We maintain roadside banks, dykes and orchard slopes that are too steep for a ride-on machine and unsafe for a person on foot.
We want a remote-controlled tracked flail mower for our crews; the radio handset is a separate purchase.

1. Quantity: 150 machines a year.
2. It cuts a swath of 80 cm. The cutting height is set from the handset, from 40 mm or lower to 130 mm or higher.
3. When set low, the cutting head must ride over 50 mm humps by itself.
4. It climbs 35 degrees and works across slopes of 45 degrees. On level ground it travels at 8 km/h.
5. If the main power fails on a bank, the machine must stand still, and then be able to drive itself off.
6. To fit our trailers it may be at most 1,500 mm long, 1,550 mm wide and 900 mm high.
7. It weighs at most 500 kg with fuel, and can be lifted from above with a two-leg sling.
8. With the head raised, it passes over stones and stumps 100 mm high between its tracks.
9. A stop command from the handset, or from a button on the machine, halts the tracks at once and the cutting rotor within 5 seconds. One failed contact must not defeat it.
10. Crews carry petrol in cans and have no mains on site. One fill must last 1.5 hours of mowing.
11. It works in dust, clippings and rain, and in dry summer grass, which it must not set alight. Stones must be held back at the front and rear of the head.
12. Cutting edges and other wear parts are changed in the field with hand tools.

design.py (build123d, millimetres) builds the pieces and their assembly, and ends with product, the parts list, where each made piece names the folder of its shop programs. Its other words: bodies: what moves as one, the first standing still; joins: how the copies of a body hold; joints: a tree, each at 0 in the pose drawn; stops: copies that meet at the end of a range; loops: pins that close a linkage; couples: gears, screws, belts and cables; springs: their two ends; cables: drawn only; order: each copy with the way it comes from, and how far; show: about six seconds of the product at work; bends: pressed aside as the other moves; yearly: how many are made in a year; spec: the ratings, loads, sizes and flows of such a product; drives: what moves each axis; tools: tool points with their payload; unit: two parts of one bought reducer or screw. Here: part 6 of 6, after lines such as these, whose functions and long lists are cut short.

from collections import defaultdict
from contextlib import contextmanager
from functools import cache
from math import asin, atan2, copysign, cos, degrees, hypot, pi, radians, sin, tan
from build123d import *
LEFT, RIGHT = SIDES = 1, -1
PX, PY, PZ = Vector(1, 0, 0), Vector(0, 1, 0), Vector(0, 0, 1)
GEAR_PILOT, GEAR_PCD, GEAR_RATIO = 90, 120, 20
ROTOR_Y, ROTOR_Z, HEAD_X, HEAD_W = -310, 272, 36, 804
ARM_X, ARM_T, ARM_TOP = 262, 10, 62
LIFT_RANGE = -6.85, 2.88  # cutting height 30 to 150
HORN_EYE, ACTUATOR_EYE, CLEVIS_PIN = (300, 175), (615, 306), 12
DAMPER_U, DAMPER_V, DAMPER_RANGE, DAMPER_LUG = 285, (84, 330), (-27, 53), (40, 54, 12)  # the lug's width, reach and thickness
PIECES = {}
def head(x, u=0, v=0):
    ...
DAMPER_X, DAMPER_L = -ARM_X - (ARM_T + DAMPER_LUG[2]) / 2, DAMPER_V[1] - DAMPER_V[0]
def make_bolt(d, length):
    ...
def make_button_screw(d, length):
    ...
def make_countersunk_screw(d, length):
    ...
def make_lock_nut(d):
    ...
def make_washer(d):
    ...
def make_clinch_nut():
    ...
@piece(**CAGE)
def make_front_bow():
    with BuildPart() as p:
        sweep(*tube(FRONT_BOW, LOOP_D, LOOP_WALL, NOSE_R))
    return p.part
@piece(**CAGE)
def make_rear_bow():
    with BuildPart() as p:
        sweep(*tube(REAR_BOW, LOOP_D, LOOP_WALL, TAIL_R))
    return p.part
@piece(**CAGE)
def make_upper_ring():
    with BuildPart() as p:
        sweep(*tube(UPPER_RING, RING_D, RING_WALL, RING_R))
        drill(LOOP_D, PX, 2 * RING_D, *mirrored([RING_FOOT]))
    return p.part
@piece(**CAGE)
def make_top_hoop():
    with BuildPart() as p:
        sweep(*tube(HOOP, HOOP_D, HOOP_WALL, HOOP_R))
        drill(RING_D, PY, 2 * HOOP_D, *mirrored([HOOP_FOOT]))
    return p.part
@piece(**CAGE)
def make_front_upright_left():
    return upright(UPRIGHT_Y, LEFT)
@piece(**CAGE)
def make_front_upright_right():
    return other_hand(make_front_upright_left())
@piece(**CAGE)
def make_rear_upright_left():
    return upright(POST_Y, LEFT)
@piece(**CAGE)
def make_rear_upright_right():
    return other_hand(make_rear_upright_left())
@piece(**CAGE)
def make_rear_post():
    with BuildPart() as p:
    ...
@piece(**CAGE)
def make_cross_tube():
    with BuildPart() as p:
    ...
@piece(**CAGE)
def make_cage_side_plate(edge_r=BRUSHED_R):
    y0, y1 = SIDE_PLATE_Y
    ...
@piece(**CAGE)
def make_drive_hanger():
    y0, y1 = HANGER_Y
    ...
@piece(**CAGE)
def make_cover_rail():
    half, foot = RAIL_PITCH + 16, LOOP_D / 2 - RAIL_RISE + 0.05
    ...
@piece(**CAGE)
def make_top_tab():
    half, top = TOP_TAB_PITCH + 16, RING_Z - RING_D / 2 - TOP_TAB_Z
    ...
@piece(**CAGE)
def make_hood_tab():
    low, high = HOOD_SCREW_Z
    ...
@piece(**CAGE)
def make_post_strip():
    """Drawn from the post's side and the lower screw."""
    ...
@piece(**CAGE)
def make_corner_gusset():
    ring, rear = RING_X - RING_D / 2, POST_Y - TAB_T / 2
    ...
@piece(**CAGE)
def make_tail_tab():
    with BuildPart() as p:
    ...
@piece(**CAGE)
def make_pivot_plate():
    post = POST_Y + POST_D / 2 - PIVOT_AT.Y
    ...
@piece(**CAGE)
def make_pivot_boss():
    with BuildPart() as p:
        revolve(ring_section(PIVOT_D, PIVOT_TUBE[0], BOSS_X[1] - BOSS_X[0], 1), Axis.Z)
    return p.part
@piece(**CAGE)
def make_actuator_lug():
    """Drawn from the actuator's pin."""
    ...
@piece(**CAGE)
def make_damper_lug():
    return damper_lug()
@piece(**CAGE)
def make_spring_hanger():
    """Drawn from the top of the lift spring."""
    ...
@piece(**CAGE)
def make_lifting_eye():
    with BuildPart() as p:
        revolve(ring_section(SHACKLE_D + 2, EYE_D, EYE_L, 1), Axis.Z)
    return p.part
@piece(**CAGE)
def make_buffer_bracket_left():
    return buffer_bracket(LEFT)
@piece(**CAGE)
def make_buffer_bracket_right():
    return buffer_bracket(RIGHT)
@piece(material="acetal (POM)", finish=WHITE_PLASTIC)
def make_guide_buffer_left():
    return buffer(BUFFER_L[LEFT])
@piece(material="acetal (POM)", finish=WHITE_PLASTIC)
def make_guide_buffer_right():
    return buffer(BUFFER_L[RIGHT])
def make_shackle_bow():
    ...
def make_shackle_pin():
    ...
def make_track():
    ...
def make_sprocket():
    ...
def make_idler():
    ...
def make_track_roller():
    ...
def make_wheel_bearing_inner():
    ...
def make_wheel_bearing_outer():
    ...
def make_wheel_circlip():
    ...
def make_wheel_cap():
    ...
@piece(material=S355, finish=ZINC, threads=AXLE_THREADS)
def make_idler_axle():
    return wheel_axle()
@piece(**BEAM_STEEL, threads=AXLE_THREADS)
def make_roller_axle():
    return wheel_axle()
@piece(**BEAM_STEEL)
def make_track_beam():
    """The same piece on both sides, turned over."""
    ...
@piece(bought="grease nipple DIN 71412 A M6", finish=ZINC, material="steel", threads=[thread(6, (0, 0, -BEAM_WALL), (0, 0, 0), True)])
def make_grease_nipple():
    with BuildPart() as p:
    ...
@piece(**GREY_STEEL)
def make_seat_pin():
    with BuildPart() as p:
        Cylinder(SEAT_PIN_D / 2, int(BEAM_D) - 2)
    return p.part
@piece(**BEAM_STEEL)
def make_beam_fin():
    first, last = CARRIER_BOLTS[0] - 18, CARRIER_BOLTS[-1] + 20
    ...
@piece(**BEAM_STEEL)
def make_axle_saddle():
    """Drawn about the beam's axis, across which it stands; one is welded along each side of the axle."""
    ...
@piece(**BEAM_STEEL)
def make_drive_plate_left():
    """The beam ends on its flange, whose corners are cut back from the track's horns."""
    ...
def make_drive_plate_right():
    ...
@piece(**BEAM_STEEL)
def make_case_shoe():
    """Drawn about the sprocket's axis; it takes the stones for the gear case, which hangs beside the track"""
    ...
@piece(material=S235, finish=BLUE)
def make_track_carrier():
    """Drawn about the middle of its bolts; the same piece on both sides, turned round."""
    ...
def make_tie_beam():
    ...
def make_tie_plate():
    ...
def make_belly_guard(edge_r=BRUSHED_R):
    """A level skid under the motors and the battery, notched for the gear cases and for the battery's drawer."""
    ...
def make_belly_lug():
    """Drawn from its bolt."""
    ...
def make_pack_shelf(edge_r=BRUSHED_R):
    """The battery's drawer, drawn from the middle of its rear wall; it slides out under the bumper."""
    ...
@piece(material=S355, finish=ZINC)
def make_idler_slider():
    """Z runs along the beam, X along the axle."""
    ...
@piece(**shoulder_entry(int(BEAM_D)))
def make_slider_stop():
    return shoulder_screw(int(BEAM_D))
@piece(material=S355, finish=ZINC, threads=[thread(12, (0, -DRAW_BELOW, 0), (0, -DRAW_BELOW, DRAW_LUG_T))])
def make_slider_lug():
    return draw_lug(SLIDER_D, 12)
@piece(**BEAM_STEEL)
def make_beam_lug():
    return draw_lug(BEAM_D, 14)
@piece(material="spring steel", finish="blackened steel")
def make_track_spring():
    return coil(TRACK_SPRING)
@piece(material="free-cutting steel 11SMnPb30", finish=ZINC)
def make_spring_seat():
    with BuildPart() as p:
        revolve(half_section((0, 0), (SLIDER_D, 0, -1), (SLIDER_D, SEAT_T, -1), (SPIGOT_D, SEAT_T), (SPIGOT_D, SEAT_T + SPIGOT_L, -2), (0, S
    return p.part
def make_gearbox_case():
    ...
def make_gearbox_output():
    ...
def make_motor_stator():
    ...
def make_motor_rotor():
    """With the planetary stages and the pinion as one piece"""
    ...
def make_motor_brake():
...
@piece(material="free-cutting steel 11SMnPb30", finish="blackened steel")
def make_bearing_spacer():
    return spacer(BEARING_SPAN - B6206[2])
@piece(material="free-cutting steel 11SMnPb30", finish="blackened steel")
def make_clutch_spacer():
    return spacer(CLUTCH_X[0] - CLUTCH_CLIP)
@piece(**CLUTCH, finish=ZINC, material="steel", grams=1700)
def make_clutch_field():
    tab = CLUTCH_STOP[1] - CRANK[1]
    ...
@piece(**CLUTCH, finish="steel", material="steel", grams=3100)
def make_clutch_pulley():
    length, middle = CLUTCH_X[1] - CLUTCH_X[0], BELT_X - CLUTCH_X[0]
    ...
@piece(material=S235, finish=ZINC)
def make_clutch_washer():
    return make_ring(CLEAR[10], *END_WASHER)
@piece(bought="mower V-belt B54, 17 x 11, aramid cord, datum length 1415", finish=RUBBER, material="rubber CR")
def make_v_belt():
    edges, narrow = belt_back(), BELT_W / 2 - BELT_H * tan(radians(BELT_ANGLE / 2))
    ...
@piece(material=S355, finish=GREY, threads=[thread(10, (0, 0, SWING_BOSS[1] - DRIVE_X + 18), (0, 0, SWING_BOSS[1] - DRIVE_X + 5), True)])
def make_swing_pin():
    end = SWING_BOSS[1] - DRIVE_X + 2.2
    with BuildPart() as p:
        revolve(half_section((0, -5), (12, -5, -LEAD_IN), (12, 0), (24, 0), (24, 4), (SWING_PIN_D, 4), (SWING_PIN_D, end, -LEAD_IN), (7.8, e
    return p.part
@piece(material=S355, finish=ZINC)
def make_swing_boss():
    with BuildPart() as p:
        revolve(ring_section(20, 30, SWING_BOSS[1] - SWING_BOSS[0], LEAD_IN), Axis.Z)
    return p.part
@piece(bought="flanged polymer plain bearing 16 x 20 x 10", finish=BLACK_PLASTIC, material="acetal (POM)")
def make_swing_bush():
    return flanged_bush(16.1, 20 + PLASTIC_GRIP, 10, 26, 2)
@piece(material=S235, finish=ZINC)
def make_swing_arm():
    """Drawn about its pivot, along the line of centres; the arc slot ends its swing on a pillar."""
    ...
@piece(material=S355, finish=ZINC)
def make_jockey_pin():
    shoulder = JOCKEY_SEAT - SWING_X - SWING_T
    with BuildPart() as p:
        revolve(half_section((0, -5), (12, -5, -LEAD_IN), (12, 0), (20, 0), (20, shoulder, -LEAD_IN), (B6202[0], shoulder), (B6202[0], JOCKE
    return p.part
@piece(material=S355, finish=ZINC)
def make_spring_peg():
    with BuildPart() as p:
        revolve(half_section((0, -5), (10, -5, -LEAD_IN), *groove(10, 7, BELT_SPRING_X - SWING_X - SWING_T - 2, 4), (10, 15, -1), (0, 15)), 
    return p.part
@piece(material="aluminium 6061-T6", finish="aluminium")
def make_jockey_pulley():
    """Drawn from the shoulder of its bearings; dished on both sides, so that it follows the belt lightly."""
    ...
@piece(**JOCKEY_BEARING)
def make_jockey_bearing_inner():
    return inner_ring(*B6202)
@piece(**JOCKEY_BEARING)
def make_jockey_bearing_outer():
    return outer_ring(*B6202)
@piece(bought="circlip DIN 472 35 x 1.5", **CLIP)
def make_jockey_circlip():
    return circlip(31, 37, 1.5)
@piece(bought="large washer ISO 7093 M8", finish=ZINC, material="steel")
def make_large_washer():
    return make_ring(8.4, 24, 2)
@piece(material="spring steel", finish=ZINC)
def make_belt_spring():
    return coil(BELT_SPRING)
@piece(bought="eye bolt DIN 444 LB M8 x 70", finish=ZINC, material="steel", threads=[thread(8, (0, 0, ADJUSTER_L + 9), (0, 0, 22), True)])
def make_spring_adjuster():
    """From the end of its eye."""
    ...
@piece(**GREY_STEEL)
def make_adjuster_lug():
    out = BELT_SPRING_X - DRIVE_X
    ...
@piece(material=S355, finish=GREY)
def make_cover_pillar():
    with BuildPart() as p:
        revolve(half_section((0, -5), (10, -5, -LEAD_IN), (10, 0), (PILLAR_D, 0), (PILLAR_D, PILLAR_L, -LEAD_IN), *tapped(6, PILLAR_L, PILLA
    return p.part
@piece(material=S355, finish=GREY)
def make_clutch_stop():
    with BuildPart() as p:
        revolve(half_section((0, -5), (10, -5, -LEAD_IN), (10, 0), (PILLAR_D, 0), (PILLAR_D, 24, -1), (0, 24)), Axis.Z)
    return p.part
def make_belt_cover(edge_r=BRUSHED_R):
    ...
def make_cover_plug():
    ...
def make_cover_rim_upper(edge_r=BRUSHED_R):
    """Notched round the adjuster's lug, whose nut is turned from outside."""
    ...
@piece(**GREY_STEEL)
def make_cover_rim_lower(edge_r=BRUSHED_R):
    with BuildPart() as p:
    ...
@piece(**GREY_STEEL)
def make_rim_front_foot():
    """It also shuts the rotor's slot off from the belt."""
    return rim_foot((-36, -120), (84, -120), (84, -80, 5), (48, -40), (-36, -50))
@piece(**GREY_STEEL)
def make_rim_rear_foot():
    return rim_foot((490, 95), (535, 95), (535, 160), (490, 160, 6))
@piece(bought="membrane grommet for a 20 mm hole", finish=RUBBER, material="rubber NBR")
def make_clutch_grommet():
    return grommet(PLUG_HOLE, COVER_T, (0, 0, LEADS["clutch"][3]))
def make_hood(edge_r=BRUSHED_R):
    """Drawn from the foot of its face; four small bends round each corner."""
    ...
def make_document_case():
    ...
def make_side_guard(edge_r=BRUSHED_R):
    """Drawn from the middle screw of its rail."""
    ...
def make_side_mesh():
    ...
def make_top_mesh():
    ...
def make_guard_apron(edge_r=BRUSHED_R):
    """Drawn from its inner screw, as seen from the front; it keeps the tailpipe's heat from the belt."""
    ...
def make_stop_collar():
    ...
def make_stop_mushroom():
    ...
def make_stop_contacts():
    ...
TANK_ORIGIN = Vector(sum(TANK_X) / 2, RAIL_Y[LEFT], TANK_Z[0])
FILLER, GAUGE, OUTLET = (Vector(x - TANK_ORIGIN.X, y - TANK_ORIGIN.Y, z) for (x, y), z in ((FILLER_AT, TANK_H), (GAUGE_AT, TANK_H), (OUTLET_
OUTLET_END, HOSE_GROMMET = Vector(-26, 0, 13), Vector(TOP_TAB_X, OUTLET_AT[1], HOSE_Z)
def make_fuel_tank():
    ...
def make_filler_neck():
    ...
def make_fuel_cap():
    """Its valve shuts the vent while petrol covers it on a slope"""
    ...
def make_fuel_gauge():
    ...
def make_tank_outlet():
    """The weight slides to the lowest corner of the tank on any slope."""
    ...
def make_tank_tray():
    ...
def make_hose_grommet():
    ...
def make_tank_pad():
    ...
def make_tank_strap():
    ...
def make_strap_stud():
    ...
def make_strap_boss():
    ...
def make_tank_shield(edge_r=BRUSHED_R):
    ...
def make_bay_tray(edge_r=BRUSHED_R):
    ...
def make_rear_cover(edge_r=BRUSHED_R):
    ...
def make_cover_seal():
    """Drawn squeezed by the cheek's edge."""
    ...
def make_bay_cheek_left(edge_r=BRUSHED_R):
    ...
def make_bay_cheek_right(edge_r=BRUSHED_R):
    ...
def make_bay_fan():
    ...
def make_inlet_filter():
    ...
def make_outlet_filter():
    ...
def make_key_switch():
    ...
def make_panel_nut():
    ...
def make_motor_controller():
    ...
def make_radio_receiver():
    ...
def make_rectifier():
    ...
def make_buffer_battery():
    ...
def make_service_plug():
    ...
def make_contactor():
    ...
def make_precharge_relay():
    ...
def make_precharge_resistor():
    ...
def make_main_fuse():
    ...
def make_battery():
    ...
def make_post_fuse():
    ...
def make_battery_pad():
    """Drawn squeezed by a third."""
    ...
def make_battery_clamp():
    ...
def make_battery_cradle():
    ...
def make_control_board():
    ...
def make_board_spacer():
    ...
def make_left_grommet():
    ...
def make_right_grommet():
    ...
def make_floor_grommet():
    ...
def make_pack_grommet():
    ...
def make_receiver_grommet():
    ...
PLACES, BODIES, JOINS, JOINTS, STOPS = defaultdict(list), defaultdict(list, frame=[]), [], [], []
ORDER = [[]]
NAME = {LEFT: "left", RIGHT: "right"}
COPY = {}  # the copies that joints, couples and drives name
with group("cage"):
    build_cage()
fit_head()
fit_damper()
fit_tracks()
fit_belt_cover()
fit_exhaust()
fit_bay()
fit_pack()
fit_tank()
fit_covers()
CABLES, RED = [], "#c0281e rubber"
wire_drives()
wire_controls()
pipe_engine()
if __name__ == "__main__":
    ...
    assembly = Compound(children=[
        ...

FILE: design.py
        *[at * make_bolt(10, 30) for at in PLACES["Bolt M10x30"]],  # Bolt M10x30
        *[at * make_idler() for at in PLACES["Idler"]],  # Idler
        *[at * make_wheel_bearing_inner() for at in PLACES["Wheel bearing inner"]],  # Wheel bearing inner
        *[at * make_wheel_bearing_outer() for at in PLACES["Wheel bearing outer"]],  # Wheel bearing outer
        *[at * make_wheel_circlip() for at in PLACES["Wheel circlip"]],  # Wheel circlip
        *[at * make_wheel_cap() for at in PLACES["Wheel cap"]],  # Wheel cap
        *[at * make_lock_nut(16) for at in PLACES["Lock nut M16"]],  # Lock nut M16
        *[at * make_track_roller() for at in PLACES["Track roller"]],  # Track roller
        *[at * make_gearbox_case() for at in PLACES["Gearbox case"]],  # Gearbox case
        *[at * make_motor_stator() for at in PLACES["Motor stator"]],  # Motor stator
        *[at * make_motor_brake() for at in PLACES["Motor brake"]],  # Motor brake
        *[at * make_motor_rotor() for at in PLACES["Motor rotor"]],  # Motor rotor
        *[at * make_gearbox_output() for at in PLACES["Gearbox output"]],  # Gearbox output
        *[at * make_sprocket() for at in PLACES["Sprocket"]],  # Sprocket
        *[at * make_countersunk_screw(10, 30) for at in PLACES["Countersunk screw M10x30"]],  # Countersunk screw M10x30
        PLACES["Drive plate right"][0] * make_drive_plate_right(),  # Drive plate right-1
        PLACES["Tie beam"][0] * make_tie_beam(),  # Tie beam-1
        PLACES["Pack shelf"][0] * make_pack_shelf(),  # Pack shelf-1
        PLACES["Belly guard"][0] * make_belly_guard(),  # Belly guard-1
        *[at * make_tie_plate() for at in PLACES["Tie plate"]],  # Tie plate
        *[at * make_belly_lug() for at in PLACES["Belly lug"]],  # Belly lug
        PLACES["Buffer battery"][0] * make_buffer_battery(),  # Buffer battery-1
        PLACES["Service plug"][0] * make_service_plug(),  # Service plug-1
        *[at * make_bolt(6, 16) for at in PLACES["Bolt M6x16"]],  # Bolt M6x16
        *[at * make_track() for at in PLACES["Track"]],  # Track
        PLACES["Belt cover"][0] * make_belt_cover(),  # Belt cover-1
        PLACES["Cover rim upper"][0] * make_cover_rim_upper(),  # Cover rim upper-1
        PLACES["Cover plug"][0] * make_cover_plug(),  # Cover plug-1
        *[at * make_washer(5) for at in PLACES["Washer M5"]],  # Washer M5
        *[at * make_button_screw(5, 10) for at in PLACES["Button screw M5x10"]],  # Button screw M5x10
        *[at * make_lock_nut(5) for at in PLACES["Lock nut M5"]],  # Lock nut M5
        PLACES["Tailpipe"][0] * make_tailpipe(),  # Tailpipe-1
        PLACES["Tailpipe stay"][0] * make_tailpipe_stay(),  # Tailpipe stay-1
        PLACES["Pipe clamp"][0] * make_pipe_clamp(),  # Pipe clamp-1
        PLACES["Spark arrester"][0] * make_spark_arrester(),  # Spark arrester-1
        PLACES["Bay tray"][0] * make_bay_tray(),  # Bay tray-1
        *[at * make_clinch_nut() for at in PLACES["Clinch nut"]],  # Clinch nut
        PLACES["Right grommet"][0] * make_right_grommet(),  # Right grommet-1
        PLACES["Left grommet"][0] * make_left_grommet(),  # Left grommet-1
        *[at * make_floor_grommet() for at in PLACES["Floor grommet"]],  # Floor grommet
        PLACES["Pack grommet"][0] * make_pack_grommet(),  # Pack grommet-1
        *[at * make_motor_controller() for at in PLACES["Motor controller"]],  # Motor controller
        *[at * make_contactor() for at in PLACES["Contactor"]],  # Contactor
        PLACES["Main fuse"][0] * make_main_fuse(),  # Main fuse-1
        PLACES["Precharge relay"][0] * make_precharge_relay(),  # Precharge relay-1
        PLACES["Precharge resistor"][0] * make_precharge_resistor(),  # Precharge resistor-1
        PLACES["Rectifier"][0] * make_rectifier(),  # Rectifier-1
        PLACES["Battery cradle"][0] * make_battery_cradle(),  # Battery cradle-1
        PLACES["Battery"][0] * make_battery(),  # Battery-1
        PLACES["Battery clamp"][0] * make_battery_clamp(),  # Battery clamp-1
        PLACES["Battery pad"][0] * make_battery_pad(),  # Battery pad-1
        PLACES["Post fuse"][0] * make_post_fuse(),  # Post fuse-1
        PLACES["Button screw M5x8"][0] * make_button_screw(5, 8),  # Button screw M5x8-1
        *[at * make_button_screw(5, 16) for at in PLACES["Button screw M5x16"]],  # Button screw M5x16
        *[at * make_board_spacer() for at in PLACES["Board spacer"]],  # Board spacer
        *[at * make_button_screw(3, 6) for at in PLACES["Button screw M3x6"]],  # Button screw M3x6
        PLACES["Control board"][0] * make_control_board(),  # Control board-1
        PLACES["Bay cheek left"][0] * make_bay_cheek_left(),  # Bay cheek left-1
        PLACES["Bay cheek right"][0] * make_bay_cheek_right(),  # Bay cheek right-1
        *[at * make_button_screw(5, 12) for at in PLACES["Button screw M5x12"]],  # Button screw M5x12
        PLACES["Bay fan"][0] * make_bay_fan(),  # Bay fan-1
        PLACES["Inlet filter"][0] * make_inlet_filter(),  # Inlet filter-1
        *[at * make_button_screw(4, 45) for at in PLACES["Button screw M4x45"]],  # Button screw M4x45
        *[at * make_lock_nut(4) for at in PLACES["Lock nut M4"]],  # Lock nut M4
        PLACES["Key switch"][0] * make_key_switch(),  # Key switch-1
        PLACES["Panel nut"][0] * make_panel_nut(),  # Panel nut-1
        PLACES["Rear cover"][0] * make_rear_cover(),  # Rear cover-1
        *[at * make_cover_seal() for at in PLACES["Cover seal"]],  # Cover seal
        PLACES["Receiver grommet"][0] * make_receiver_grommet(),  # Receiver grommet-1
        PLACES["Radio receiver"][0] * make_radio_receiver(),  # Radio receiver-1
        PLACES["Outlet filter"][0] * make_outlet_filter(),  # Outlet filter-1
        *[at * make_button_screw(4, 20) for at in PLACES["Button screw M4x20"]],  # Button screw M4x20
        *[at * make_button_screw(6, 12) for at in PLACES["Button screw M6x12"]],  # Button screw M6x12
        PLACES["Tank tray"][0] * make_tank_tray(),  # Tank tray-1
        PLACES["Hose grommet"][0] * make_hose_grommet(),  # Hose grommet-1
        *[at * make_tank_pad() for at in PLACES["Tank pad"]],  # Tank pad
        PLACES["Fuel tank"][0] * make_fuel_tank(),  # Fuel tank-1
        PLACES["Filler neck"][0] * make_filler_neck(),  # Filler neck-1
        PLACES["Fuel gauge"][0] * make_fuel_gauge(),  # Fuel gauge-1
        PLACES["Tank outlet"][0] * make_tank_outlet(),  # Tank outlet-1
        PLACES["Fuel cap"][0] * make_fuel_cap(),  # Fuel cap-1
        *[at * make_tank_strap() for at in PLACES["Tank strap"]],  # Tank strap
        *[at * make_strap_stud() for at in PLACES["Strap stud"]],  # Strap stud
        *[at * make_strap_boss() for at in PLACES["Strap boss"]],  # Strap boss
        PLACES["Tank shield"][0] * make_tank_shield(),  # Tank shield-1
        PLACES["Side guard"][0] * make_side_guard(),  # Side guard-1
        PLACES["Side mesh"][0] * make_side_mesh(),  # Side mesh-1
        PLACES["Top mesh"][0] * make_top_mesh(),  # Top mesh-1
        PLACES["Guard apron"][0] * make_guard_apron(),  # Guard apron-1
        PLACES["Stop collar"][0] * make_stop_collar(),  # Stop collar-1
        PLACES["Stop mushroom"][0] * make_stop_mushroom(),  # Stop mushroom-1
        PLACES["Stop contacts"][0] * make_stop_contacts(),  # Stop contacts-1
        PLACES["Hood"][0] * make_hood(),  # Hood-1
        PLACES["Document case"][0] * make_document_case(),  # Document case-1
        *[at * make_bolt(8, 45) for at in PLACES["Bolt M8x45"]],  # Bolt M8x45
        *[at * make_shackle_bow() for at in PLACES["Shackle bow"]],  # Shackle bow
        *[at * make_shackle_pin() for at in PLACES["Shackle pin"]],  # Shackle pin
    ])  # fmt: skip

TRACK_RPM = 160  # 8 km/h

product = {
    "name": "Remote-controlled tracked flail mower, 80 cm",
    "yearly": 150,
    "pieces": PIECES,
    "bodies": BODIES,
    "joins": JOINS,
    "joints": JOINTS,
    "stops": STOPS,
    # The head's weight keeps the pin at the rear end of the horn's slot; on a hump the head floats up, at most until its side meets the bumper
    "loops": [
        {"between": ["actuator rod", "head"], "at": tuple(head(ARM_X, *HORN_EYE)), "axis": tuple(PX)},
        {"between": ["damper rod", "head"], "at": tuple(head(DAMPER_X, DAMPER_U, DAMPER_V[0])), "axis": tuple(PX)},
    ],
    "couples": [
        {"follows": "rotor", "drive": "engine", "between": [COPY["rotor pulley"], COPY["clutch"][1]], "belt": COPY["belt"]},
        {"follows": "jockey", "drive": "engine", "between": [COPY["jockey"], COPY["clutch"][1]], "belt": COPY["belt"], "crossed": True},
        *({"follows": f"{NAME[s]} motor", "drive": f"{NAME[s]} track", "ratio": GEAR_RATIO, "between": COPY["gear", s][1:], "unit": True} for s in SIDES),
        *({"follows": name, "drive": f"{NAME[s]} track", "between": [wheel, COPY["sprocket", s]], "belt": COPY["track", s]} for s in SIDES for name, wheel in COPY["wheels", s]),
    ],
    "bends": [[COPY["belt"], COPY["jockey"]]],
    "springs": [
        {"copy": COPY["lift spring"], "from": ["frame", tuple(COPY["lift spring ends"][0])], "to": ["head", tuple(COPY["lift spring ends"][1])]},
        {"copy": COPY["belt spring"], "from": ["head", tuple(COPY["belt spring ends"][0])], "to": ["belt arm", tuple(COPY["belt spring ends"][1])]},
        *({"copy": COPY["track spring", s][0], "from": [f"{NAME[s]} slider", tuple(COPY["track spring", s][1])], "to": ["frame", tuple(COPY["track spring", s][2])]} for s in SIDES),
    ],
    # 48 V: generator 5 kW, 105 A > its fuses > three cores of 16 mm2 > rectifier, with the 20 Ah buffer battery (100 A, 200 A for seconds) across it
    #   by its service plug > 150 A fuse > two contactors in series > two controllers, 70 A each and 150 A for seconds > the motors' three phases, and one cable to
    #   each for its Hall sensors and its spring brake. Downhill, 2 kW turn the engine and 2 kW go to the battery, which is kept at 80 %; when it is
    #   full, the controllers slow the descent. With the engine stopped, the battery alone drives the machine off the slope.
    # Precharge: a fused relay and 22 ohms bridge both contactors. After each stop they charge the controllers' 10 mF (2.3 A, 13 J, one second);
    #   the contactors close once both report their link within 1 V of the battery, on about 30 A, and only if their mirror contacts showed them open.
    # 12 V: battery 18 Ah, with the starter (150 A) and the engine's 16 A charging regulator on one cable > 25 A post fuse > key switch >
    #   control board (20 A fuse), which feeds the fan, switches the clutch (4 A, by two relays in series), throttle (1 A), starter solenoid, ignition, contactor coils (1 A),
    #   precharge coil (0.1 A) and lift actuator (10 A, by two 30 A relays and a MOSFET), and reads its potentiometer, the oil pressure, the mirror
    #   contacts of the contactors and of the clutch's relays, and the clutch's voltage: with one welded or the clutch live it won't crank. Its ten sockets are of ten series, so no lead fits another's.
    #   Receiver, board, controllers, rectifier and buffer battery share one CAN line.
    # Stop: two channels through the mushroom and the receiver, one in the fused feed and one in the return of the coils of the contactors and of all
    #   relays; the board reads both. Either cuts the tracks and the lift, lets the spring brakes fall and earths the ignition; the clutch opens,
    #   and its brake stops the rotor (0.12 kg m2, 11 N m through the belt) in 4 seconds.
    "cables": CABLES,
    # Tracks: 12 N m x 20 x 0.92, against 188 N m on 35 degrees. Lift: 6 kN on a lever of 200; it holds 3.5 kN at rest and 7.4 at 2 g.
    "drives": [
        *({"joint": f"{NAME[s]} track", "by": COPY["gear", s][:2], "rated": 220, "peak": 350, "speed": 6 * TRACK_RPM, "brake": True} for s in SIDES),
        {"joint": "lift", "by": COPY["actuator"], "rated": 1200, "peak": 1200, "speed": 2, "brake": True},
        {"joint": "engine", "by": COPY["engine"], "rated": 44, "peak": 46, "speed": 6 * 3600},
    ],
    "tools": [{"on": COPY["rotor"], "at": tuple(head(HEAD_X)), "payload_kg": 0}],
    "order": ORDER[0],
    "show": [
        {"move": {"lift": LIFT_RANGE[1]}, "seconds": 0.8},
        {"move": {"lift": LIFT_RANGE[0], "engine": 720}, "seconds": 1.5},
        {"move": {"engine": 2880, "left track": 360, "right track": 360}, "seconds": 2.5, "steady": True},
        {"move": {"engine": 3600, "left track": 540, "right track": 180, "lift": 0}, "seconds": 1.5},
    ],
    "spec": {
        "size": [1364, 1324, 772], "grams": 430000, "volts": 48, "watts": 5000,
        "loads": [{"on": f"Lifting eye-{k}", "newtons": 2110, "way": [0, 0, 1]} for k in (1, 2)],  # the machine's weight on two slings
        "flows": [{"of": "petrol", "bar": 0.02, "in": tuple(TANK_ORIGIN + FILLER + PZ * 5), "out": tuple(TANK_ORIGIN + OUTLET + OUTLET_END + PX * 2), "bore": 3}],  # 6 litres an hour
    },
}
